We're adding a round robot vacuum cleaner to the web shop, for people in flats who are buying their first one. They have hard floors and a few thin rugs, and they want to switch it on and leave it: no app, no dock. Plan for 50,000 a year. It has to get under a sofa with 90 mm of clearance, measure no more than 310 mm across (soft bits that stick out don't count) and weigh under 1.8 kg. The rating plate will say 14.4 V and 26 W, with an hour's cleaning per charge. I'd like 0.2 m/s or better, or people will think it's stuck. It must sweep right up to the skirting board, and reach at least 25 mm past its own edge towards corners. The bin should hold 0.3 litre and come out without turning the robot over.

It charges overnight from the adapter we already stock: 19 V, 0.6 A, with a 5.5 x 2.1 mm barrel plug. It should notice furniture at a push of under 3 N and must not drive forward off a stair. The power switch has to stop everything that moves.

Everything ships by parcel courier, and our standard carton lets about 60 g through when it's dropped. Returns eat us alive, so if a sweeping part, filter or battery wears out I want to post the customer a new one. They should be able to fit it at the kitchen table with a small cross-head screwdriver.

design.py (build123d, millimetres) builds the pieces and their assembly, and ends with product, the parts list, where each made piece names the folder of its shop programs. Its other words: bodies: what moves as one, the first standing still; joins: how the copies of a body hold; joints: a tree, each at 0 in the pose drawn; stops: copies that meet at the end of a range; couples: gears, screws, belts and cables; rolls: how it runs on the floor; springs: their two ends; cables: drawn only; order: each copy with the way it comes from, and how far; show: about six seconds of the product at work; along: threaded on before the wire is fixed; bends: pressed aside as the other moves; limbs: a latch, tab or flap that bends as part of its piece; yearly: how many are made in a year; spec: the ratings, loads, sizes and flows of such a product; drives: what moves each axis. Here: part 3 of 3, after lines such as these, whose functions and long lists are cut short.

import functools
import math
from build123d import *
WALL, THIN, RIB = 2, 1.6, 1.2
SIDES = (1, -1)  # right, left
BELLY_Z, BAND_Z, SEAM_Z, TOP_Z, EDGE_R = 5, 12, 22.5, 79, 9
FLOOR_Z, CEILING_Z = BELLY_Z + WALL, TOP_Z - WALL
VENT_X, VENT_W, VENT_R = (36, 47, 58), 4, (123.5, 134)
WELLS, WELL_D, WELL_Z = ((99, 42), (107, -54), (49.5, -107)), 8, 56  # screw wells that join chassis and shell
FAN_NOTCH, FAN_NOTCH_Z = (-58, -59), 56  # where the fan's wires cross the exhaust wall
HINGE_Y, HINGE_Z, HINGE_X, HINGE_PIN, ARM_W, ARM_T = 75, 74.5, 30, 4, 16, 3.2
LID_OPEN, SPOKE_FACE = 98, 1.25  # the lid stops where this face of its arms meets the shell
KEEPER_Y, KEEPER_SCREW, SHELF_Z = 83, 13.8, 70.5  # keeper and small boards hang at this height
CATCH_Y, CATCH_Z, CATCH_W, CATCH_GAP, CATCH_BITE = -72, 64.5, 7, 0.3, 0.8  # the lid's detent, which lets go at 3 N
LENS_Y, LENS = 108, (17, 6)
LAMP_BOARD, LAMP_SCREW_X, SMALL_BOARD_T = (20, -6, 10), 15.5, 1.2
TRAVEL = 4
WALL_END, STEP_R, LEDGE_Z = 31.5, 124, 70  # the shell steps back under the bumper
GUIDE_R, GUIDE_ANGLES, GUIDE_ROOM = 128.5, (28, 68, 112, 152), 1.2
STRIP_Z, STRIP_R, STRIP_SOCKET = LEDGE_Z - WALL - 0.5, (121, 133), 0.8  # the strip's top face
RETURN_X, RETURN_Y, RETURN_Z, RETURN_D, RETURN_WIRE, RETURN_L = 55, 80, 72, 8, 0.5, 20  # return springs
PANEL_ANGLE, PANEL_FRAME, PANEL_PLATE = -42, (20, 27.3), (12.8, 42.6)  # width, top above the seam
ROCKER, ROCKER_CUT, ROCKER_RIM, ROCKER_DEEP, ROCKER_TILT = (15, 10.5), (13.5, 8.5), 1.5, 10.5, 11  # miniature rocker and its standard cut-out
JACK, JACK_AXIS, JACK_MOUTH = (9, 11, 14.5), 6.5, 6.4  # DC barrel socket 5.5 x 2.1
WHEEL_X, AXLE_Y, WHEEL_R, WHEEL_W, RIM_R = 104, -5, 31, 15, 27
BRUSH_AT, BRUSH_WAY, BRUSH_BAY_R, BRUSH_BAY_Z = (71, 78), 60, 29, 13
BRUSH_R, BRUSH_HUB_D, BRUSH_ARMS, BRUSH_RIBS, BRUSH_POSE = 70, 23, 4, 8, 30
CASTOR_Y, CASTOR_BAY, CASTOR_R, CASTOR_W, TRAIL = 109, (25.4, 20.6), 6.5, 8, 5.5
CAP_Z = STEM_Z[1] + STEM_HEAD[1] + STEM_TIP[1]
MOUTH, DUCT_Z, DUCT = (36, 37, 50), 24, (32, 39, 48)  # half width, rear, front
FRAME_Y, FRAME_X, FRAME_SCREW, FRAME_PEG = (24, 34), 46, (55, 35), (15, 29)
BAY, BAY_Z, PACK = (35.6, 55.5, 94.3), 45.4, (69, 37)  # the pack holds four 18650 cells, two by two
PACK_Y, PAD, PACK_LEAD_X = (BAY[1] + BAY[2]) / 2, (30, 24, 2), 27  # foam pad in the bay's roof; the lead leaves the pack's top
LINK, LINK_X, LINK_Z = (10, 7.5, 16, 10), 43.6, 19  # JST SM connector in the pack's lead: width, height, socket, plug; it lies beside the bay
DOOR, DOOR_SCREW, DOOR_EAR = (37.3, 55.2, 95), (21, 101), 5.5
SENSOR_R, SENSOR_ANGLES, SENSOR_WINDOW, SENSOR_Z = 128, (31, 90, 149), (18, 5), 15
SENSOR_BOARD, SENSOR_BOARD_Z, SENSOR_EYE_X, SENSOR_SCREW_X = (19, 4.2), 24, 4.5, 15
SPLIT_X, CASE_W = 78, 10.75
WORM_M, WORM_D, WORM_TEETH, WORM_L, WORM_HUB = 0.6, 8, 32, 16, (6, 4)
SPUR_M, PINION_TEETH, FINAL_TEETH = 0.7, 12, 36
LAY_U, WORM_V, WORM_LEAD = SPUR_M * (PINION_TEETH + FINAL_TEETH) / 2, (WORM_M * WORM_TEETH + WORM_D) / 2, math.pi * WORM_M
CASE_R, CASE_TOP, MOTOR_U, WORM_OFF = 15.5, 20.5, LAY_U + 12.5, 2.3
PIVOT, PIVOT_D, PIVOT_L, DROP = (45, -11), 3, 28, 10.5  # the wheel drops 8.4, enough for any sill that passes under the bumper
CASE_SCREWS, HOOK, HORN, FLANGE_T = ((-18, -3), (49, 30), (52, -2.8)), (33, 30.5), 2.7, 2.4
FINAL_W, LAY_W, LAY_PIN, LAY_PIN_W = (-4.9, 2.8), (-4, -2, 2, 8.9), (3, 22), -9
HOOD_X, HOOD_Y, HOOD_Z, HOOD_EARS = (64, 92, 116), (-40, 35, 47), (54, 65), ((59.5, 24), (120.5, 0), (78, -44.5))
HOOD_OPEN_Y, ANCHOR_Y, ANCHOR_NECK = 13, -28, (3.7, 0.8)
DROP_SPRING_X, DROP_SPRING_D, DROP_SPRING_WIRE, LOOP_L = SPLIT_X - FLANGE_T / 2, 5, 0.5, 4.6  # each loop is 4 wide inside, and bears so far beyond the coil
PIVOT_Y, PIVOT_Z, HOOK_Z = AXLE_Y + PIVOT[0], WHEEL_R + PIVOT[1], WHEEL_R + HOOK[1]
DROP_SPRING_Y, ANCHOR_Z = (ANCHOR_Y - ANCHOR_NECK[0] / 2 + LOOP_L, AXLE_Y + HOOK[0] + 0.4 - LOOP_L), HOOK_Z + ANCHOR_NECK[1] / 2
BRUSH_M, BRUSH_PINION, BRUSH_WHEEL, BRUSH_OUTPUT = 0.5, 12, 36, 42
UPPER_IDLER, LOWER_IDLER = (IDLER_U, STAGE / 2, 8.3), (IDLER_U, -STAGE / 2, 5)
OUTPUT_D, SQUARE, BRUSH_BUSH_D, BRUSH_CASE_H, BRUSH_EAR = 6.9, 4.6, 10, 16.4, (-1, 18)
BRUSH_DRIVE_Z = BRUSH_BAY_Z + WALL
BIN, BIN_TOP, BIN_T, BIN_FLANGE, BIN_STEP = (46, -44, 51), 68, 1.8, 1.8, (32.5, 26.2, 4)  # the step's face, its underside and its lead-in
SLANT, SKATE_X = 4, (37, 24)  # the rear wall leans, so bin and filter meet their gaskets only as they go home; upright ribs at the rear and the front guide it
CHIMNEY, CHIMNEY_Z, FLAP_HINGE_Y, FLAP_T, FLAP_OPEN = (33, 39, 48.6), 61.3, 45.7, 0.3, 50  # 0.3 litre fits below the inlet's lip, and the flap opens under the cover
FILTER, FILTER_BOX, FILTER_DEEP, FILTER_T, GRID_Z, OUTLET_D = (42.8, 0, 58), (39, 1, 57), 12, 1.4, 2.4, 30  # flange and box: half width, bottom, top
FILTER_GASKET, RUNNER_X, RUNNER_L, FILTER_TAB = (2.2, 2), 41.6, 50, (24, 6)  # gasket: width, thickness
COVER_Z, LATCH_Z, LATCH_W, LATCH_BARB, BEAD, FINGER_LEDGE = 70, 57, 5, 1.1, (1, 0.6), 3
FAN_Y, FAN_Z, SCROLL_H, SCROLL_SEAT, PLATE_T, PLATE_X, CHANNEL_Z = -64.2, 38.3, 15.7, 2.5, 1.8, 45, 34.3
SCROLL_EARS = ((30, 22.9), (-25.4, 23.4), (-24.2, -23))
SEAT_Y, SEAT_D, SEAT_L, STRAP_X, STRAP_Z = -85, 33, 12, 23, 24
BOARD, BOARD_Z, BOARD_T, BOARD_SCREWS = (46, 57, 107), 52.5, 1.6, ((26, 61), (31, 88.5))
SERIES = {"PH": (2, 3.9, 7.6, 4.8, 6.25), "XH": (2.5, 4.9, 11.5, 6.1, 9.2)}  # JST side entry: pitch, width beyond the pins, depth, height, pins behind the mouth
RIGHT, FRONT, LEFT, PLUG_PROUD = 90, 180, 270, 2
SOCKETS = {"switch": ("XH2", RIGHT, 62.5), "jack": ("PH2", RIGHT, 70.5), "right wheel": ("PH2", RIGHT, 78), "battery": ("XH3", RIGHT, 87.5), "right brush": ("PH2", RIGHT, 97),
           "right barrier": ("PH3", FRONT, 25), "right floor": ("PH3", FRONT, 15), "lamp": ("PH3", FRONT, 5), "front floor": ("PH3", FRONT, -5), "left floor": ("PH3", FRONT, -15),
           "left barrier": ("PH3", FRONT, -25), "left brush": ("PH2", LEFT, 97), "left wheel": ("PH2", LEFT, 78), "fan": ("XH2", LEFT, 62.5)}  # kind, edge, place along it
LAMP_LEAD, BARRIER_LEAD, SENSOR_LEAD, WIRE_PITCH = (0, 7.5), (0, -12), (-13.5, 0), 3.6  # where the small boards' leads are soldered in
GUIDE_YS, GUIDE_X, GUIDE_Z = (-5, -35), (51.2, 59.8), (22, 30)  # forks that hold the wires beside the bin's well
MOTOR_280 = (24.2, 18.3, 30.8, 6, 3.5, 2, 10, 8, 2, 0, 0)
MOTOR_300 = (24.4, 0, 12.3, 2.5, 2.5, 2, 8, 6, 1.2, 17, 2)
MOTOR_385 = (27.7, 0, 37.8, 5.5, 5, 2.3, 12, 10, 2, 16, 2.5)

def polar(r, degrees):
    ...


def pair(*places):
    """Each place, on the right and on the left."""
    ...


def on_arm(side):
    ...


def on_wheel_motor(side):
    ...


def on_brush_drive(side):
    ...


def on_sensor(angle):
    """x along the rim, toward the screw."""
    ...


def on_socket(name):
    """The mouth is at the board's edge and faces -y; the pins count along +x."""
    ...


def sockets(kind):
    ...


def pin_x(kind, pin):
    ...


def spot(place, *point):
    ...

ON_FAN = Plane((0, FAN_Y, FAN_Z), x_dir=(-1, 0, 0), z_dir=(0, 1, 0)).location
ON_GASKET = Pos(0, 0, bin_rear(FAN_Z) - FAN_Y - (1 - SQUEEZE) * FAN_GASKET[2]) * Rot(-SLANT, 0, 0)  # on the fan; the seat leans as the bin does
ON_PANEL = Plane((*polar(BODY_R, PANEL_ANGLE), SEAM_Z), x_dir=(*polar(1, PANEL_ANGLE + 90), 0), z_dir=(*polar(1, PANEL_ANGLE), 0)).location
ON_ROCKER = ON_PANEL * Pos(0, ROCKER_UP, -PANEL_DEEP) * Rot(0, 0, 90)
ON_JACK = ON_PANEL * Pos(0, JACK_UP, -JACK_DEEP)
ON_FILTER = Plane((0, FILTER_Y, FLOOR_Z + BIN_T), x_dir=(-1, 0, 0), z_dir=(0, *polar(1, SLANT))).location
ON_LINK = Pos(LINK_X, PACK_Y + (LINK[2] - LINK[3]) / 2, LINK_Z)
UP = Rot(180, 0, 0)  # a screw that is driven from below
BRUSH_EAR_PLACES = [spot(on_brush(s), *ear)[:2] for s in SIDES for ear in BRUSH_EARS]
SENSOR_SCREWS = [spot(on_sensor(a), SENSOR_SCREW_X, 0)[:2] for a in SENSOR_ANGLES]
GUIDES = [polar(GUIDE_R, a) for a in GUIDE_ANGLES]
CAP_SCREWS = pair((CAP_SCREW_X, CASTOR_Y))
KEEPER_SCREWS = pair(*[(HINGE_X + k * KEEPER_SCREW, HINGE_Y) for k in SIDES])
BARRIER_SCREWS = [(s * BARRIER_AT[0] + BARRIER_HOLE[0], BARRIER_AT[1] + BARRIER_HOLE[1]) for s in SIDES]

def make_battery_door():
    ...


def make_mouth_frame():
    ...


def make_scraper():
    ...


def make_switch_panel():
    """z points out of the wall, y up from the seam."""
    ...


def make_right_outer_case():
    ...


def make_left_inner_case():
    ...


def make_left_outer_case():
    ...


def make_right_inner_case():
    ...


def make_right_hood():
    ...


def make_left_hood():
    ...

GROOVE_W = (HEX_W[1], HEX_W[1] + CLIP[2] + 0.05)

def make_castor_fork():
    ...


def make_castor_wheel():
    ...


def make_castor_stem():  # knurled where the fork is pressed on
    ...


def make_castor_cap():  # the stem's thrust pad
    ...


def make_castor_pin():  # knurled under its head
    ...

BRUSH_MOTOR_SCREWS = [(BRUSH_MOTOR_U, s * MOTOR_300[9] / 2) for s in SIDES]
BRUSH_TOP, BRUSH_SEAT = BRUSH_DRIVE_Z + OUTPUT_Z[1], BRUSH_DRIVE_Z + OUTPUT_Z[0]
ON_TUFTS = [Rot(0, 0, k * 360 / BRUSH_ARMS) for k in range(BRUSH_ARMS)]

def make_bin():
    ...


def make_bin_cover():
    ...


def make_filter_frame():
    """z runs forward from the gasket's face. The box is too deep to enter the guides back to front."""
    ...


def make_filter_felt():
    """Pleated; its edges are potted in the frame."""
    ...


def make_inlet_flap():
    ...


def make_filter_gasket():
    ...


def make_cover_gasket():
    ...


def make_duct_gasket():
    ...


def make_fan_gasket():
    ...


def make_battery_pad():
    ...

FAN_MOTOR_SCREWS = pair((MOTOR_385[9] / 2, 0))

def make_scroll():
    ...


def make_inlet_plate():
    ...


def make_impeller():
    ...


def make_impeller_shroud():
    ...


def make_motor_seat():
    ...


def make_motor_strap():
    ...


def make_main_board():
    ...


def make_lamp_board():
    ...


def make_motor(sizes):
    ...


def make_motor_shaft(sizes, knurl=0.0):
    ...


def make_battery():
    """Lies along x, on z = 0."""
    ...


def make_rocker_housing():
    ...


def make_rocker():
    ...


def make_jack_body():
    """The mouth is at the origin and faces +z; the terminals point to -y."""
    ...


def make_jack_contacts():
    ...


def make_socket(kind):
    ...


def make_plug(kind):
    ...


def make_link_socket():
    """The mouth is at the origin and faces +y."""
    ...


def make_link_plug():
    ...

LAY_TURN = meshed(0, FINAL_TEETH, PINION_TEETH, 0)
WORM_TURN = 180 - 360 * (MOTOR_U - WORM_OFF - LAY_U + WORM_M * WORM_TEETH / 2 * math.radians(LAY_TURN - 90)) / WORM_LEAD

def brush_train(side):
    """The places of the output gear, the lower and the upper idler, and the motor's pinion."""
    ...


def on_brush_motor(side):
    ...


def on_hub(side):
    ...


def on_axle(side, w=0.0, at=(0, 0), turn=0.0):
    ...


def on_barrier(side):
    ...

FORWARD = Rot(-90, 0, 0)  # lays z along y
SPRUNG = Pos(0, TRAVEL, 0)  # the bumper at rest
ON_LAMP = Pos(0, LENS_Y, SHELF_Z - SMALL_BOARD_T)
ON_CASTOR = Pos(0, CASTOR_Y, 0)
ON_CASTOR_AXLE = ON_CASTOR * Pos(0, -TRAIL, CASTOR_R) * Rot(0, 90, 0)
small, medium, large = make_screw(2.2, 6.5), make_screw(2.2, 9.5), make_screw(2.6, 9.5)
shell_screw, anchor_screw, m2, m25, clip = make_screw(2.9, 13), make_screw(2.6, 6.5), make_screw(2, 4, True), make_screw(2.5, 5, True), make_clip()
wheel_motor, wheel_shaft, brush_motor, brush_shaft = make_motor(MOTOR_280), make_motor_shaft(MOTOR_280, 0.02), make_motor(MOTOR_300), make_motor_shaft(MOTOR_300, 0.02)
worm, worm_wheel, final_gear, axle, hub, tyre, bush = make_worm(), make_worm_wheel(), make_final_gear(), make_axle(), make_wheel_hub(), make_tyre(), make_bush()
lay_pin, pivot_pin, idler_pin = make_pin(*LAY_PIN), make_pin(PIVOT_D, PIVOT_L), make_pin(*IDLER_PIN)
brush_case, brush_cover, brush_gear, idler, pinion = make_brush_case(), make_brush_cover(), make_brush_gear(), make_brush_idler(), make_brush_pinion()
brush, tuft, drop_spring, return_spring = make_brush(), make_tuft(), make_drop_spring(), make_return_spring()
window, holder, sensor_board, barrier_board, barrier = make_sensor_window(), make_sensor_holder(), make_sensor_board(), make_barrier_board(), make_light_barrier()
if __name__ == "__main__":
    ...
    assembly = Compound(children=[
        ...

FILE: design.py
        ON_PANEL * make_switch_panel(),  # Switch panel-1
        ON_ROCKER * make_rocker_housing(),  # Switch housing-1
        ON_ROCKER * Pos(0, 0, ROCKER_RIM / 2) * Rot(0, -ROCKER_TILT, 0) * make_rocker(),  # Switch rocker-1
        ON_JACK * make_jack_body(),  # Jack body-1
        ON_JACK * make_jack_contacts(),  # Jack contacts-1
        Pos(0, PACK_Y, FLOOR_Z) * make_battery(),  # Battery-1
        Pos(0, PACK_Y, BAY_Z - PAD[2]) * make_battery_pad(),  # Battery pad-1
        ON_LINK * make_link_socket(),  # SM3 socket-1
        ON_LINK * make_link_plug(),  # SM3 plug-1
        Pos() * make_battery_door(),  # Battery door-1
        Pos() * make_mouth_frame(),  # Mouth frame-1
        Pos() * make_scraper(),  # Scraper-1
        ON_CASTOR * make_castor_fork(),  # Castor fork-1
        ON_CASTOR * make_castor_stem(),  # Castor stem-1
        ON_CASTOR * Pos(0, 0, CAP_Z) * make_castor_cap(),  # Castor cap-1
        ON_CASTOR_AXLE * make_castor_wheel(),  # Castor wheel-1
        ON_CASTOR_AXLE * make_castor_pin(),  # Castor pin-1
        on_arm(1) * make_right_outer_case(),  # Right outer case-1
        on_arm(1) * make_right_inner_case(),  # Right inner case-1
        on_arm(-1) * make_left_outer_case(),  # Left outer case-1
        on_arm(-1) * make_left_inner_case(),  # Left inner case-1
        Pos() * make_right_hood(),  # Right hood-1
        Pos() * make_left_hood(),  # Left hood-1
        *[on_wheel_motor(s) * wheel_motor for s in SIDES],  # Wheel motor
        *[on_wheel_motor(s) * wheel_shaft for s in SIDES],  # Wheel motor shaft
        *[on_wheel_motor(s) * Pos(0, 0, WORM_OFF) * Rot(0, 0, WORM_TURN) * worm for s in SIDES],  # Worm
        *[on_axle(s, 0, (LAY_U, 0), LAY_TURN) * worm_wheel for s in SIDES],  # Worm wheel
        *[on_axle(s, LAY_PIN_W, (LAY_U, 0)) * lay_pin for s in SIDES],  # Gear pin
        *[on_axle(s, -PIVOT_L / 2, PIVOT) * pivot_pin for s in SIDES],  # Pivot pin
        *[on_axle(s) * final_gear for s in SIDES],  # Final gear
        *[on_axle(s) * axle for s in SIDES],  # Axle
        *[on_axle(s, w) * bush for s in SIDES for w in (THIN - CASE_W, CASE_W - THIN)],  # Bush
        *[on_axle(s, WHEEL_X - SPLIT_X) * hub for s in SIDES],  # Wheel hub
        *[on_axle(s, WHEEL_X - SPLIT_X) * tyre for s in SIDES],  # Tyre
        *[on_axle(s, GROOVE_W[0]) * clip for s in SIDES],  # Wheel clip
        *[Pos(s * DROP_SPRING_X, DROP_SPRING_Y[0], HOOK_Z) * FORWARD * drop_spring for s in SIDES],  # Drop spring
        *[on_brush_drive(s) * brush_case for s in SIDES],  # Brush case
        *[on_brush_drive(s) * brush_cover for s in SIDES],  # Brush cover
        *[on_brush_motor(s) * brush_motor for s in SIDES],  # Brush motor
        *[on_brush_motor(s) * brush_shaft for s in SIDES],  # Brush motor shaft
        *[brush_train(s)[0] * brush_gear for s in SIDES],  # Brush gear
        *[place * idler for s in SIDES for place in brush_train(s)[1:3]],  # Brush idler
        *[brush_train(s)[3] * pinion for s in SIDES],  # Brush pinion
        *[on_brush_drive(s) * Pos(*at[:2], 2) * idler_pin for s in SIDES for at in (LOWER_IDLER, UPPER_IDLER)],  # Idler pin
        *[on_hub(s) * brush for s in SIDES],  # Brush
        *[on_hub(s) * place * tuft for s in SIDES for place in ON_TUFTS],  # Tuft
        Pos() * make_bin(),  # Bin-1
        Pos() * make_bin_cover(),  # Bin cover-1
        Pos(0, 0, COVER_Z - 2) * make_cover_gasket(),  # Cover gasket-1
        ON_FILTER * make_filter_frame(),  # Filter frame-1
        ON_FILTER * Pos(0, FILTER[2] / 2, GRID_Z + FILTER_T) * make_filter_felt(),  # Filter felt-1
        ON_FILTER * Pos(0, 0, -FILTER_GASKET[1]) * make_filter_gasket(),  # Filter gasket-1
        Pos(0, 0, CHIMNEY_Z + BIN_T) * make_inlet_flap(),  # Inlet flap-1
        Pos(0, 0, DUCT_Z) * make_duct_gasket(),  # Duct gasket-1
        ON_FAN * ON_GASKET * make_fan_gasket(),  # Fan gasket-1
        ON_FAN * make_inlet_plate(),  # Inlet plate-1
        ON_FAN * make_scroll(),  # Scroll-1
        ON_FAN * make_impeller(),  # Impeller-1
        ON_FAN * make_impeller_shroud(),  # Impeller shroud-1
        ON_FAN * make_motor(MOTOR_385),  # Fan motor-1
        ON_FAN * make_motor_shaft(MOTOR_385, 0.03),  # Fan motor shaft-1
        Pos(0, SEAT_Y, FAN_Z) * FORWARD * make_motor_seat(),  # Motor seat-1
        Pos(0, SEAT_Y, 0) * make_motor_strap(),  # Motor strap-1
        Pos(0, 0, BOARD_Z) * make_main_board(),  # Main board-1
        *[place * make_socket("PH2") for place in sockets("PH2")],  # PH2 socket
        *[place * make_plug("PH2") for place in sockets("PH2")],  # PH2 plug
        *[place * make_socket("PH3") for place in sockets("PH3")],  # PH3 socket
        *[place * make_plug("PH3") for place in sockets("PH3")],  # PH3 plug
        *[place * make_socket("XH2") for place in sockets("XH2")],  # XH2 socket
        *[place * make_plug("XH2") for place in sockets("XH2")],  # XH2 plug
        *[place * make_socket("XH3") for place in sockets("XH3")],  # XH3 socket
        *[place * make_plug("XH3") for place in sockets("XH3")],  # XH3 plug
        ON_LAMP * make_lamp_board(),  # Lamp board-1
        *[on_barrier(s) * barrier_board for s in SIDES],  # Barrier board
        *[on_barrier(s) * Pos(0, 0, SMALL_BOARD_T) * barrier for s in SIDES],  # Light barrier
        *[on_sensor(a) * window for a in SENSOR_ANGLES],  # Sensor window
        *[on_sensor(a) * holder for a in SENSOR_ANGLES],  # Sensor holder
        *[on_sensor(a) * Pos(0, 0, SENSOR_BOARD_Z) * sensor_board for a in SENSOR_ANGLES],  # Sensor board
        *[Pos(*at, WELL_Z) * UP * shell_screw for at in pair(*WELLS)],  # Shell screw
        *[Pos(*at, PIVOT_Z + WALL) * large for at in pair(*HOOD_EARS)],  # Hood screw
        *[Pos(*at, ANCHOR_Z) * anchor_screw for at in pair((DROP_SPRING_X, ANCHOR_Y))],  # Anchor screw
        *[Pos(*at, CAP_Z + WALL) * small for at in CAP_SCREWS],  # Cap screw
        *[Pos(*at, BRUSH_DRIVE_Z + BRUSH_CASE_H + THIN) * large for at in BRUSH_EAR_PLACES],  # Brush case screw
        *[Pos(*at, STRAP_Z + WALL) * large for at in pair((STRAP_X, SEAT_Y))],  # Strap screw
        *[on_axle(s, FLANGE_T, at) * medium for s in SIDES for at in CASE_SCREWS],  # Case screw
        *[Pos(*at, SENSOR_BOARD_Z + SMALL_BOARD_T) * medium for at in SENSOR_SCREWS],  # Sensor screw
        *[SPRUNG * Pos(*at, STRIP_Z - WALL) * UP * medium for at in GUIDES],  # Bumper screw
        *[Pos(*at, BRUSH_SEAT - 1.4) * UP * small for at in pair(BRUSH_AT)],  # Brush screw
        *[Pos(*at, BELLY_Z + WALL) * UP * small for at in pair(DOOR_SCREW)],  # Door screw
        *[Pos(*at, BELLY_Z) * UP * small for at in pair(FRAME_SCREW)],  # Frame screw
        *[Pos(*at, SHELF_Z - WALL) * UP * small for at in KEEPER_SCREWS],  # Keeper screw
        *[Pos(*at, SHELF_Z - SMALL_BOARD_T) * UP * small for at in pair((LAMP_SCREW_X, LENS_Y)) + BARRIER_SCREWS],  # Small board screw
        *[Pos(*at, BOARD_Z + BOARD_T) * small for at in pair(*BOARD_SCREWS)],  # Main board screw
        *[ON_FAN * Pos(*at, SCROLL_H + PLATE_T) * small for at in SCROLL_EARS],  # Scroll screw
        *[ON_FAN * Pos(*at, SCROLL_SEAT) * m25 for at in FAN_MOTOR_SCREWS],  # Fan motor screw
        *[on_brush_drive(s) * Pos(*at, BRUSH_CASE_H) * UP * m2 for s in SIDES for at in BRUSH_MOTOR_SCREWS],  # Brush motor screw
    ])


# The product

X, Y, Z, BELOW, BEHIND = (1, 0, 0), (0, 1, 0), (0, 0, 1), (0, 0, -1), (0, -1, 0)
HANDS = ((1, 1, "right"), (2, -1, "left"))  # copy number, side, name
GLOSS, BLACK, GREY, WHITE = "#101116 plastic", "black plastic", "#858a99 plastic", "white plastic"
WHEEL_RATIO, BRUSH_RATIO = WORM_TEETH * FINAL_TEETH / PINION_TEETH, BRUSH_WHEEL**2 * BRUSH_OUTPUT / BRUSH_PINION**3


def made(material, finish, *names, **more):
    return {name: {"folder": name.lower().replace(" ", "_"), "material": material, "finish": finish, **more} for name in names}


def bought(what, *names, **more):
    return {name: {"bought": what, **more} for name in names}


def motor(name, what, sizes, grams):
    pitch, thread = sizes[9:]
    threads = [{"male": False, "d": thread, "pitch": 0.4 if thread == 2 else 0.45, "from": [x, y, 0], "to": [x, y, -3]} for x, y in pair((pitch / 2, 0)) if thread]
    return {**bought(what, name, material="steel", finish="zinc steel", grams=grams, threads=threads), **bought(what, name + " shaft", material="steel", finish="steel", grams=0.3)}


def copies(name, *numbers):
    return [f"{name}-{n}" for n in numbers]


def share(name, n, each):
    """The copies that belong to side n."""
    return copies(name, *range((n - 1) * each + 1, n * each + 1))


def put(what, way=None, travel=30):
    return {"put": [what] if isinstance(what, str) else what, **({"from": way, "travel": travel} if way else {})}


def group(name, *steps):
    return {"group": name, "steps": list(steps)}


def hinge(name, on, at, axis, **more):
    return {"name": name, "type": "hinge", "on": on, "moves": name, "at": at, "axis": axis, **more}


bodies, joins, joints, couples, drives, stops, springs, order = {"frame": []}, [], [], [], [], [], [], []

for n, s, hand in HANDS:
    outer, inner, hood = (f"{hand.title()} {part}-1" for part in ("outer case", "inner case", "hood"))
    inner_bush, outer_bush = share("Bush", n, 2)
    out, into = (s, 0, 0), (-s, 0, 0)
    bodies |= {f"{hand} arm": [outer, inner, f"Wheel motor-{n}", f"Gear pin-{n}", f"Pivot pin-{n}", inner_bush, outer_bush, *share("Case screw", n, 3)],
               f"{hand} wheel": [f"Axle-{n}", f"Final gear-{n}", f"Wheel hub-{n}", f"Tyre-{n}", f"Wheel clip-{n}"],
               f"{hand} worm wheel": [f"Worm wheel-{n}"], f"{hand} worm": [f"Wheel motor shaft-{n}", f"Worm-{n}"]}
    joins += [[inner_bush, inner, "press"], [outer_bush, outer, "press"], [f"Gear pin-{n}", inner, "press"], [f"Pivot pin-{n}", inner, "press"],
              [f"Worm-{n}", f"Wheel motor shaft-{n}", "press"], [f"Final gear-{n}", f"Axle-{n}", "press"], [f"Wheel hub-{n}", f"Axle-{n}", "press"], [f"Wheel clip-{n}", f"Axle-{n}", "snap"],
              [f"Tyre-{n}", f"Wheel hub-{n}", "press"]]  # the tyre is stretched over the rim
    joints += [hinge(f"{hand} arm", "frame", (s * SPLIT_X, PIVOT_Y, PIVOT_Z), X, range=[0, DROP], lifted=True),
               hinge(f"{hand} wheel", f"{hand} arm", (s * WHEEL_X, AXLE_Y, WHEEL_R), X),
               hinge(f"{hand} worm wheel", f"{hand} arm", spot(on_arm(s), LAY_U, 0), X),
               hinge(f"{hand} worm", f"{hand} arm", spot(on_wheel_motor(s), 0, 0), BEHIND)]
    couples += [{"follows": f"{hand} worm wheel", "drive": f"{hand} wheel", "ratio": -FINAL_TEETH / PINION_TEETH, "between": [f"Worm wheel-{n}", f"Final gear-{n}"]},
                {"follows": f"{hand} worm", "drive": f"{hand} worm wheel", "ratio": -WORM_TEETH, "between": [f"Worm-{n}", f"Worm wheel-{n}"]}]
    # The motor gives 2.2 mN m at 8000 rpm, and 5.8 mN m at its bridge's limit of 0.55 A, which is more than the tyre grips; worm and spur pass 42% of it
    drives += [{"joint": f"{hand} wheel", "by": [f"Wheel motor-{n}", f"Wheel motor shaft-{n}"], "rated": 0.088, "peak": 0.23, "speed": 8000 * 6 / WHEEL_RATIO}]
    stops += [{"joint": f"{hand} arm", "at": 0, "between": [inner, hood]}, {"joint": f"{hand} arm", "at": DROP, "between": [inner, "Chassis-1"]}]
    springs += [{"copy": f"Drop spring-{n}", "from": ["frame", (s * DROP_SPRING_X, DROP_SPRING_Y[0], HOOK_Z)], "to": [f"{hand} arm", (s * DROP_SPRING_X, DROP_SPRING_Y[1], HOOK_Z)]},
                {"copy": f"Return spring-{n}", "from": ["frame", (s * RETURN_X, RETURN_Y, RETURN_Z)], "to": ["bumper", (s * RETURN_X, RETURN_Y + RETURN_L, RETURN_Z)]}]
    order += [group(f"{hand} motor", put([f"Wheel motor-{n}", f"Wheel motor shaft-{n}"]), put(f"Worm-{n}", BEHIND)),
              group(f"{hand} axle", put(f"Axle-{n}"), put(f"Final gear-{n}", into)),
              group(f"{hand} outer half", put(outer), put(outer_bush, into)),
              group(f"{hand} tyred wheel", put(f"Wheel hub-{n}"), put(f"Tyre-{n}", out)),
              group(f"{hand} drive", put(inner), put([inner_bush, f"Gear pin-{n}", f"Pivot pin-{n}"], out, 40), put(f"Worm wheel-{n}", out), put(f"@{hand} motor", out), put(f"@{hand} axle", out, 40),
                    put(f"@{hand} outer half", out, 45), put(share("Case screw", n, 3), out), put(f"@{hand} tyred wheel", out), put(f"Wheel clip-{n}", BEHIND, 8))]

    lower, upper = share("Brush idler", n, 2)
    train, tufts = [spot(place, 0, 0) for place in brush_train(s)], share("Tuft", n, BRUSH_ARMS)
    bodies |= {f"{hand} brush": [f"Brush gear-{n}", f"Brush-{n}", f"Brush screw-{n}", *tufts], f"{hand} lower idler": [lower], f"{hand} upper idler": [upper],
               f"{hand} brush rotor": [f"Brush motor shaft-{n}", f"Brush pinion-{n}"]}
    joins += [[f"Brush pinion-{n}", f"Brush motor shaft-{n}", "press"], *[[pin, f"Brush case-{n}", "press"] for pin in share("Idler pin", n, 2)], *[[f"Brush-{n}", t, "overmould"] for t in tufts]]
    joints += [hinge(f"{hand} {name}", "frame", at, Z) for name, at in zip(("brush", "lower idler", "upper idler", "brush rotor"), train)]
    couples += [{"follows": f"{hand} lower idler", "drive": f"{hand} brush", "ratio": -BRUSH_OUTPUT / BRUSH_PINION, "between": [lower, f"Brush gear-{n}"]},
                {"follows": f"{hand} upper idler", "drive": f"{hand} lower idler", "ratio": -BRUSH_WHEEL / BRUSH_PINION, "between": [upper, lower]},
                {"follows": f"{hand} brush rotor", "drive": f"{hand} upper idler", "ratio": -BRUSH_WHEEL / BRUSH_PINION, "between": [f"Brush pinion-{n}", upper]}]
    # The motor gives 0.6 mN m at 4200 rpm, and 1.4 mN m at the bridge's limit while the other brush runs; three spur stages pass 80% of it
    drives += [{"joint": f"{hand} brush", "by": [f"Brush motor-{n}", f"Brush motor shaft-{n}"], "rated": 0.015, "peak": 0.035, "speed": 4200 * 6 / BRUSH_RATIO}]
    order += [group(f"{hand} brush top", put(f"Brush cover-{n}"), put([f"Brush motor-{n}", f"Brush motor shaft-{n}"], Z), put(share("Brush motor screw", n, 2), BELOW), put(f"Brush pinion-{n}", BELOW)),
              group(f"{hand} brush drive", put(f"Brush case-{n}"), put(share("Idler pin", n, 2), Z), put(f"Brush gear-{n}", Z), put(lower, Z), put(upper, Z), put(f"@{hand} brush top", Z)),
              group(f"{hand} side brush", put(tufts), put(f"Brush-{n}", Z)),  # the brush is shot round its tufts in the mould
              group(f"{hand} barrier", put(f"Barrier board-{n}"), put(f"Light barrier-{n}", BELOW))]
    joins += [[f"Light barrier-{n}", f"Barrier board-{n}", "solder"]]

bodies |= {"fan": ["Fan motor shaft-1", "Impeller-1", "Impeller shroud-1"], "bumper": ["Bumper-1", "Bumper strip-1", *copies("Bumper screw", 1, 2, 3, 4)], "lid": ["Lid-1"],
           "bin": ["Bin-1", "Bin cover-1", "Cover gasket-1", "Filter frame-1", "Filter felt-1", "Filter gasket-1", "Inlet flap-1"],
           "castor": ["Castor fork-1", "Castor stem-1", "Castor pin-1"], "castor wheel": ["Castor wheel-1"], "rocker": ["Switch rocker-1"]}
joins += [["Impeller-1", "Fan motor shaft-1", "press"], ["Impeller shroud-1", "Impeller-1", "weld"], ["Fan gasket-1", "Inlet plate-1", "glue"], ["Battery pad-1", "Chassis-1", "glue"],
          ["Motor seat-1", "Fan motor-1", "press"],  # the rubber is stretched over the can
          ["Duct gasket-1", "Chassis-1", "glue"], ["Cover gasket-1", "Bin cover-1", "glue"], ["Filter felt-1", "Filter frame-1", "glue"], ["Inlet flap-1", "Bin-1", "glue"], ["Bin cover-1", "Bin-1", "snap"],
          ["Filter gasket-1", "Filter frame-1", "glue"], ["SM3 plug-1", "SM3 socket-1", "press"], ["SM3 socket-1", "Chassis-1", "rests"],
          ["Castor stem-1", "Castor fork-1", "press"], ["Castor pin-1", "Castor fork-1", "press"], ["Switch housing-1", "Switch panel-1", "snap"], ["Jack body-1", "Switch panel-1", "press"]]
OUT_OF_WALL = (*polar(1, PANEL_ANGLE), 0)
CATCH_BENT = 5.5  # degrees
joints += [hinge("fan", "frame", (0, FAN_Y, FAN_Z), BEHIND),
           # A knock on one side also turns the bumper, by one degree, and breaks only that side's light barrier
           {"name": "bumper", "type": "slide", "on": "frame", "moves": "bumper", "at": (0, GUIDE_R, LEDGE_Z), "axis": BEHIND, "range": [0, TRAVEL]},
           # The open lid leans past centre on its stop. The pull on the lid itself, not a second finger, bends the detent aside
           hinge("lid", "frame", (0, HINGE_Y, HINGE_Z), (-1, 0, 0), range=[0, LID_OPEN], holds_by="hand", after={"detent": CATCH_BENT}),
           # Let go, the bin drops home under its own weight
           {"name": "bin", "type": "slide", "on": "frame", "moves": "bin", "at": (0, 0, FLOOR_Z), "axis": Z, "range": [0, 90], "comes_out": True, "holds_by": "hand", "after": {"lid": LID_OPEN}},
           hinge("castor", "frame", (0, CASTOR_Y, CASTOR_BAY[1]), Z), hinge("castor wheel", "castor", spot(ON_CASTOR_AXLE, 0, 0), X),
           hinge("rocker", "frame", spot(ON_ROCKER, 0, 0, ROCKER_RIM / 2), (*polar(1, PANEL_ANGLE - 90), 0), range=[0, 2 * ROCKER_TILT])]
# The motor gives 8 mN m at 14000 rpm: about 950 Pa at 3.6 litres a second. The controller starts it with 1.5 A at most. It turns clockwise, seen from the bin
drives += [{"joint": "fan", "by": ["Fan motor-1", "Fan motor shaft-1"], "rated": 0.008, "peak": 0.0096, "speed": 14000 * 6}]
stops += [{"joint": "bumper", "at": at, "between": ["Bumper-1", "Shell-1"]} for at in (0, TRAVEL)] + [{"joint": "lid", "at": at, "between": ["Lid-1", "Shell-1"]} for at in (0, LID_OPEN)]
KINDS = [kind for kind, _, _ in SOCKETS.values()]
CONNECTORS = [(f"{kind} socket-{n}", f"{kind} plug-{n}", edge) for k, (kind, edge, _) in enumerate(SOCKETS.values()) for n in [KINDS[:k + 1].count(kind)]]
joins += [join for socket, plug, _ in CONNECTORS for join in ([socket, "Main board-1", "solder"], [plug, socket, "press"])]  # the plugs click in and pull out by hand
SHELL_PLUGS = [plug for name, (_, plug, _) in zip(SOCKETS, CONNECTORS) if name in ("lamp", "right barrier", "left barrier")]
order += [
    group("controller", put("Main board-1"), put([socket for socket, _, _ in CONNECTORS], Z)),
    group("pack connector", put("SM3 socket-1"), put("SM3 plug-1", Y)),
    group("impeller", put("Impeller-1"), put("Impeller shroud-1", Y)),
    group("blower", put("Scroll-1"), put(["Fan motor-1", "Fan motor shaft-1"], BEHIND), put(copies("Fan motor screw", 1, 2), Y), put("@impeller", Y), put("Inlet plate-1", Y),
          put(copies("Scroll screw", 1, 2, 3), Y), put("Fan gasket-1", Y), put("Motor seat-1", BEHIND, 40)),
    group("fork", put("Castor fork-1"), put("Castor wheel-1", BELOW), put("Castor pin-1", X)),
    group("mouth", put("Mouth frame-1"), put("Scraper-1", Z)),
    group("panel", put("Switch panel-1"), put(["Switch housing-1", "Switch rocker-1"], OUT_OF_WALL), put(["Jack body-1", "Jack contacts-1"], (*polar(-1, PANEL_ANGLE), 0))),
    group("top", put("Shell-1"), {"put": ["Lid-1"], "turn": {"at": (0, HINGE_Y, HINGE_Z), "axis": (-1, 0, 0), "angle": 90}, "path": [(0, -11, 0), (0, 0, 30)]},
          put("Hinge keeper-1", BELOW, 70), put(copies("Keeper screw", 1, 2, 3, 4), BELOW, 70), put("Indicator lens-1", BELOW, 70), put("Lamp board-1", BELOW, 70),
          put("@right barrier", BELOW, 70), put("@left barrier", BELOW, 70), put(copies("Small board screw", 1, 2, 3, 4), BELOW, 70), put("Bumper-1", Z, 80),
          put(copies("Return spring", 1, 2), BELOW, 70), put("Bumper strip-1", BELOW, 70), put(copies("Bumper screw", 1, 2, 3, 4), BELOW, 70)),
    group("filter", put("Filter frame-1"), put("Filter felt-1", (0, *polar(1, SLANT))), put("Filter gasket-1", (0, *polar(-1, SLANT)))),
    group("bin top", put("Bin cover-1"), put("Cover gasket-1", BELOW)),
    group("dust bin", put("Bin-1"), put("Inlet flap-1", Z, 40), put("@filter", Z, 70), put("@bin top", Z)),
    put("Chassis-1"), put("Battery pad-1", BELOW, 50), put("@fork", BELOW), put("Castor stem-1", Z, 50), put("Castor cap-1", Z), put(copies("Cap screw", 1, 2), Z),
    put("@mouth", BELOW), put(copies("Frame screw", 1, 2), BELOW), put("Duct gasket-1", Z, 50),
    *[put(copies(part, 1, 2, 3), Z, 60) for part in ("Sensor window", "Sensor holder", "Sensor board", "Sensor screw")],
    put("@right brush drive", Z, 70), put("@left brush drive", Z, 70), put(copies("Brush case screw", 1, 2, 3, 4), Z, 50),
    put("@right drive", Z, 70), put("@left drive", Z, 70), put(["Right hood-1", "Left hood-1"], Z, 70), put(copies("Hood screw", *range(1, 7)), Z, 60),
    put(copies("Drop spring", 1, 2), Z), put(copies("Anchor screw", 1, 2), Z),  # a slack spring's rear loop goes under the screw; then the other is drawn forward over the horn
    put("@blower", Z, 70), put("Motor strap-1", Z, 60), put(copies("Strap screw", 1, 2), Z, 60), put("@controller", Z), put(copies("Main board screw", 1, 2, 3, 4), Z),
    put("@panel", Z, 50),  # its wires are laid in the forks while the chassis is open
    *[put([plug for _, plug, at in CONNECTORS if at == edge and plug not in SHELL_PLUGS], way, 10) for edge, way in ((RIGHT, X), (FRONT, Y), (LEFT, (-1, 0, 0)))],
    put("@dust bin", Z, 70),
    put(SHELL_PLUGS, Y, 10),  # with the top held just above the chassis
    put("@top", Z, 80), put(copies("Shell screw", *range(1, 7)), BELOW, 70),
    {"put": ["@pack connector"], "path": [(0, 0, 4), (-25, 0, 0), (0, 0, -45)]},  # it is mated outside, and laid in through the hatch
    put("Battery-1", BELOW, 50), {"put": ["Battery door-1"], "turn": {"at": (0, DOOR[1], BELLY_Z), "axis": (-1, 0, 0), "angle": 20}, "path": [(0, 4, -1.4), (0, 0, -20)]},
    put(copies("Door screw", 1, 2), BELOW),
    put("@right side brush", BELOW), put("@left side brush", BELOW), put(copies("Brush screw", 1, 2), BELOW)]


def end(place, point, way, body="frame"):
    """A lead's end, and the way in which the lead leaves it."""
    at = (place * Pos(*point)).position
    return body, at, (place * Pos(*point) * Pos(*way)).position - at


def at_plug(name, pin=None):
    kind = SOCKETS[name][0]
    return end(on_socket(name), (pin_x(kind, pin) if pin else 0, -PLUG_PROUD, SERIES[kind[:2]][3] / 2), BEHIND)


def at_motor(place, sizes, pole, body="frame", beside=0):
    """On the tip of a terminal, or on one of its edges."""
    d, length, tab = sizes[0], sizes[2], sizes[4]
    return end(place, (pole * d / 3, beside * d / 20, -length - tab + abs(beside)), (0, beside, abs(beside) - 1), body)


def lead(d, colour, first, way, last, side=1):
    """From a plug, past the points of its way on that side of the frame, to a terminal."""
    points = [first[1], *[Vector(side * x, y, z) for x, y, z in way], last[1]]
    middle = [("frame", b, (b - a).normalized() + (c - b).normalized()) for a, b, c in zip(points, points[1:], points[2:])]
    rounded = lambda v: [round(n, 2) for n in v]
    return {"d": d, "finish": colour + " rubber", "through": [[body, rounded(at), rounded(to.normalized())] for body, at, to in (first, *middle, (*last[:2], -last[2]))]}


def three_cores(name, way, board, middle, off, side=1):
    """From a plug to the three holes of a small board."""
    return [lead(SIGNAL, colour, at_plug(name, 2 + k), [(x, y, z + 1.2 * k) for x, y, z in way], end(board, (middle[0] + k * WIRE_PITCH, *middle[1:]), off), side)
            for k, colour in ((-1, "red"), (0, "white"), (1, "black"))]


def beside_bin(x, turn):
    """Down from the board and through the two forks."""
    return [(x + 3.2, turn, 56), (x + 2, 38, 45), (x, 18, 33), *[(x, y, GUIDE_Z[0] + 3) for y in GUIDE_YS]]


# Rails. Pack: 14.4 V (12 to 16.8 V), 1.8 A running and under 3 A with every drive at its limit, through 3 A plugs, a 3 A fuse and the rocker, which is the stop and cuts every drive.
#   Charge: any 19 V supply of 0.6 A or more at the jack; step-down charger U5 gives the pack 0.5 A, holds 16.8 V within 1%, ends the charge and watches the thermistor by itself.
#   Logic: 5 V, 25 mA on average, from regulator U4. With a low pack U1 switches the sensors off and sleeps: 0.15 mA in all.
# Wheels and brushes have bridges that limit their current by themselves, and each drive has a shunt that U1 reads: a drive that stays at its limit for a second is stopped, and the sounder calls.
#   Wheel motors (0.25 A, limit 0.55 A): U2 and U3, a pair of 0.14 mm2 wires each, with a loop for the arm's drop.
#   Fan motor (1.25 A; U1 starts it softly and holds it to 1.5 A): MOSFET Q4 with freewheel diode D6, a pair of 0.35 mm2.
#   Brush motors (0.1 A each, limit 0.33 A together): U6, a pair each; the left socket is reversed on the board.
#   The controller pulses the motors down to their voltage.
# Three floor sensors and two bumper barriers, lit in pulses by Q1, and the two lamps: pins of controller U1, three wires a plug. There are no brakes or encoders.
POWER, MOTOR, SIGNAL = 1.5, 1.2, 0.9  # diameters
ARM_LOOP = [(60, 77, 56.5), (86, 73, 53), (88, 63, 53)]  # the wheel motor's upper terminal swings furthest, so its wire curls round to it from outside
cables = []
for pin, colour in enumerate(("red", "white", "black"), 1):  # both leads are long enough for the connector to follow the pack out of the bay
    k = pin_x("XH3", pin)
    x, y, z = LINK_X - k, SOCKETS["battery"][2] + k, LINK_Z + LINK[1] / 2
    cables += [lead(POWER, colour, at_plug("battery", pin), [(55.5, y - 1, 51), (54, y - 9, 42.5), (51 - k / 2, 67 + k, 43), (x + 1, 56.5, 38), (x, 55, 28.5)], end(ON_LINK, (-k, -LINK[2], z - LINK_Z), BEHIND)),
               lead(POWER, colour, end(Pos(), (PACK_LEAD_X, PACK_Y + k, FLOOR_Z + PACK[1]), Z), [(33, PACK_Y + k, 49.8), (42 - k / 2, PACK_Y + 4 + k, 46.5), (x, 91, 40), (x, 95, 30)], end(ON_LINK, (-k, LINK[3], z - LINK_Z), Y))]
for pin, colour, k in ((1, "red", 0), (2, "black", 1)):
    cables += [lead(POWER, "red", at_plug("switch", 2 - k), [*beside_bin(54.4 - 1.8 * k, 55 - 0.5 * k), (65 - 2 * k, -54 - k, 33 + 3 * k)], end(ON_ROCKER, (5 * k, 0, -ROCKER_DEEP - 6), BELOW)),
               lead(MOTOR, colour, at_plug("jack", pin), [*beside_bin(56.4 + 1.6 * k, 59), (70 + k, -51 + 1.5 * k, 40), spot(ON_JACK, 9 + 2 * k, -JACK_AXIS - 2.5, -21 + 5 * k)],
                    end(ON_JACK, (1.2, -JACK_AXIS - 2.5, -13.7 + 6 * k), X)),
               lead(POWER, colour, at_plug("fan", 2 - k), [*beside_bin(54 + 2.5 * k, 53 + k), (58 + k, -44, 32), (63, -47.5, 44 + 2 * k),
                                                           *[(step - FAN_NOTCH[0], step + FAN_NOTCH[1], FAN_NOTCH_Z + z + 1.8 * k) for step, z in ((5, -1.5), (0, 1.5), (-6, 1.5))],
                                                           (40, -86, 48 + 2 * k), *([(24, -108, 39), (0, -117, 38.3)] if k else [(30, -106, 37), (17, -115, 37)])],
                    at_motor(ON_FAN, MOTOR_385, 1 - 2 * k), -1)]
    for n, s, hand in HANDS:
        nth = pin if s > 0 else 3 - pin  # the rear pin first
        cables += [lead(MOTOR, colour, at_plug(f"{hand} wheel", nth), ARM_LOOP if k else [(59, 75, 55), (63, 64, 49), (68, 58, 39.5)],
                        at_motor(on_wheel_motor(s), MOTOR_280, 2 * k - 1, f"{hand} arm", s * (1 - 2 * k)), s),
                   lead(MOTOR, ("red", "black")[nth - 1], at_plug(f"{hand} brush", nth), [(64, 96, 56), (76, 82, 54.5)] if k else [(58, 94, 56), (63.5, 87, 54)], at_motor(on_brush_motor(s), MOTOR_300, s * (1 - 2 * k)), s)]
for n, s, hand in HANDS:  # the leads to the shell have loops, so that it can be lifted far enough to unplug them
    cables += three_cores(f"{hand} floor", [(24, 120, 54), (60, 110, 47), (94, 85, 40)], on_sensor(SENSOR_ANGLES[1 - s]), (*SENSOR_LEAD, SENSOR_BOARD_Z + SMALL_BOARD_T), Z, s)
    cables += three_cores(f"{hand} barrier", [(29, 115.5, 50), (35, 114.5, 34), (43, 111, 28), (50, 107, 36), (55, 103, 57), (65, 86, 61.5), (70, 67, 60.5)], on_barrier(s), (*BARRIER_LEAD, SMALL_BOARD_T), Z, s)
cables += three_cores("front floor", [(-8, 123, 49)], on_sensor(SENSOR_ANGLES[1]), (*SENSOR_LEAD, SENSOR_BOARD_Z + SMALL_BOARD_T), Z)
cables += three_cores("lamp", [(0, 115, 60), (-6, 107, 63), (-16, 93, 63), (-32, 91, 63), (-38, 102, 63), (-27, 113, 63), (-11, 119, 62)], ON_LAMP, (*LAMP_LEAD, 0), BELOW)

product = {
    "name": "Robot vacuum cleaner, 280 mm",
    "yearly": 50000,
    "pieces": {
        **made("ABS", GLOSS, "Shell", "Lid", "Bumper", "Switch panel"),
        **made("ABS", GREY, "Chassis", "Battery door", "Mouth frame"),
        **made("ABS", BLACK, "Bumper strip", "Right outer case", "Right inner case", "Left outer case", "Left inner case", "Right hood", "Left hood", "Wheel hub",
               "Inlet plate", "Motor strap", "Sensor holder"),
        **made("ABS V0", BLACK, "Brush cover", "Scroll"), **made("PA6", BLACK, "Brush case"),
        **made("ABS", WHITE, "Impeller", "Impeller shroud", "Filter frame"),
        **made("ABS", "clear", "Bin", "Bin cover"),
        **made("PC", "#33363f clear", "Indicator lens"), **made("PC", "#2b0c10 clear", "Sensor window"),  # the window's dye passes infrared only
        **made("acetal (POM)", WHITE, "Worm wheel", "Final gear", "Brush gear", "Brush idler", "Hinge keeper"),
        **made("acetal (POM)", BLACK, "Castor fork", "Castor cap"),
        **made("PA6", WHITE, "Brush pinion", "Castor wheel"),
        **made("TPU", "black rubber", "Brush"),
        **made("rubber NR", "black rubber", "Tyre", "Scraper", "Inlet flap"), **made("rubber EPDM", "black rubber", "Motor seat"),
        **made("foam", "dark grey rubber", "Cover gasket", "Duct gasket", "Fan gasket", "Filter gasket", "Battery pad"),
        **made("felt", "white felt", "Filter felt"),
        **made("brass C360", "brass", "Worm"),
        **made("cold-heading steel C10C", "steel", "Axle", "Castor stem", "Castor pin"),
        **made("spring steel", "steel", "Drop spring", "Return spring"),
        **made("FR4", "green plastic", "Main board", "Lamp board", "Barrier board"), **made("FR4", BLACK, "Sensor board"),
        **motor("Wheel motor", "small brushed DC motor 280, 12 V, 9500 rpm, knurled shaft, suppressed by a varistor ring and capacitors", MOTOR_280, 41.5),
        **motor("Brush motor", "small brushed DC motor 300, 12 V, 5000 rpm, knurled shaft, suppressed by a varistor ring and capacitors", MOTOR_300, 21.6),
        **motor("Fan motor", "small brushed DC motor 385, 14.4 V, 18 W, 16500 rpm, knurled shaft, suppressed by a varistor ring and capacitors", MOTOR_385, 75),
        **bought("lithium-ion battery pack 14.4 V 2500 mAh, four 18650 cells with protection board and thermistor", "Battery", material="PVC", finish="blue plastic", grams=200),
        **bought("KCD11 miniature on-off rocker switch, 3 A", "Switch housing", "Switch rocker", material="pa66", finish=BLACK, grams=1),
        **bought("DC barrel socket 5.5 x 2.1, 24 V 2.5 A", "Jack body", material="pbt", finish=BLACK, grams=1.2),
        **bought("DC barrel socket 5.5 x 2.1, 24 V 2.5 A", "Jack contacts", material="brass", finish="nickel", grams=0.25),
        **bought("slotted light barrier ITR9608", "Light barrier", material="PC", finish=BLACK, grams=0.6),
        **{f"{kind} {part}": {"bought": f"JST {kind[:2]} {what}, {kind[2]} ways, {2 if kind[0] == 'P' else 3} A", "material": "pa66", "finish": WHITE, "grams": 0.3}
           for kind in sorted(set(KINDS)) for part, what in (("socket", "side-entry socket"), ("plug", "crimp plug"))},
        **{f"SM3 {part}": {"bought": f"JST SM wire-to-wire {part}, 3 ways, 3 A", "material": "pa66", "finish": BLACK, "grams": 0.8} for part in ("socket", "plug")},
        **bought("tuft of nylon bristles, 0.2 mm filaments, 52 long", "Tuft", material="PA6", finish=BLACK, grams=0.15, flexible=True),
        **bought("sintered bronze bush 4 x 8 x 4", "Bush", material="sintered bronze", finish="bronze", grams=1),
        **bought("ISO2338 3x22", "Gear pin"), **bought("ISO2338 3x28", "Pivot pin"), **bought("ISO2338 2x14", "Idler pin"), **bought("DIN6799 2.3", "Wheel clip"),
        **bought("TAPPING 2.9x13", "Shell screw"),
        **bought("TAPPING 2.6x9.5", "Hood screw", "Brush case screw", "Strap screw"), **bought("TAPPING 2.6x6.5", "Anchor screw"),
        **bought("TAPPING 2.2x9.5", "Case screw", "Sensor screw", "Bumper screw"),
        **bought("TAPPING 2.2x6.5", "Brush screw", "Door screw", "Frame screw", "Keeper screw", "Small board screw", "Main board screw", "Scroll screw", "Cap screw"),
        **bought("ISO7045 M2.5x5", "Fan motor screw"), **bought("ISO7045 M2x4", "Brush motor screw")},  # both have a dry nylon locking patch, which spares the ABS
    "bodies": bodies, "joins": joins, "joints": joints, "couples": couples, "drives": drives, "stops": stops, "springs": springs, "cables": cables, "order": order,
    "limbs": [{"name": "flap", "of": "Inlet flap-1", "box": [(-CHIMNEY[0] - 1, CHIMNEY[1] - 2, -1), (CHIMNEY[0] + 1, FLAP_HINGE_Y, 1)],
               "at": (0, FLAP_HINGE_Y, CHIMNEY_Z + BIN_T + FLAP_T), "axis": (-1, 0, 0), "range": [0, FLAP_OPEN]},
              {"name": "detent", "of": "Lid-1", "box": [(-CATCH_W / 2 - 1, CATCH_Y - 2, CATCH_Z - 5), (CATCH_W / 2 + 1, CATCH_Y + 2, CEILING_Z - 0.5)],
               "at": (0, CATCH_Y + RIB / 2, CEILING_Z - 0.5), "axis": X, "range": [0, CATCH_BENT]}],
    "bends": [[f"Tuft-{k}", "Scraper-1"] for k in range(1, 2 * BRUSH_ARMS + 1)],
    "rolls": {"along": Y, "wheels": [["right wheel", "Tyre-1"], ["left wheel", "Tyre-2"], ["castor wheel", "Castor wheel-1"]]},
    "show": [{"move": {"rocker": 2 * ROCKER_TILT}, "seconds": 0.4},
             {"move": {"roll": 300, "right brush": 720, "left brush": -720, "fan": 3600}, "seconds": 2, "steady": True},
             {"move": {"bumper": TRAVEL}, "seconds": 0.2},
             {"move": {"roll": 150, "bumper": 0, "right brush": 1080, "left brush": -1080, "fan": 5400}, "seconds": 1, "steady": True},
             {"move": {"rocker": 0}, "seconds": 0.3}, {"move": {"detent": CATCH_BENT}, "seconds": 0.1}, {"move": {"lid": LID_OPEN}, "seconds": 1},
             {"move": {"detent": 0}, "seconds": 0.1}, {"move": {"bin": 90}, "seconds": 1.2}],
    "spec": {"size": [None, 280, 80], "grams": 1550, "volts": 14.4, "watts": 26, "run_hours": 1,
             "flows": [{"of": "air", "bar": 0.01, "in": (0, (DUCT[1] + DUCT[2]) / 2, FLOOR_Z), "out": (VENT_X[1], -round(math.sqrt((sum(VENT_R) / 2) ** 2 - VENT_X[1] ** 2)), FLOOR_Z),
                        "open": {"flap": FLAP_OPEN}, "bore": VENT_W - 0.5}]},
}
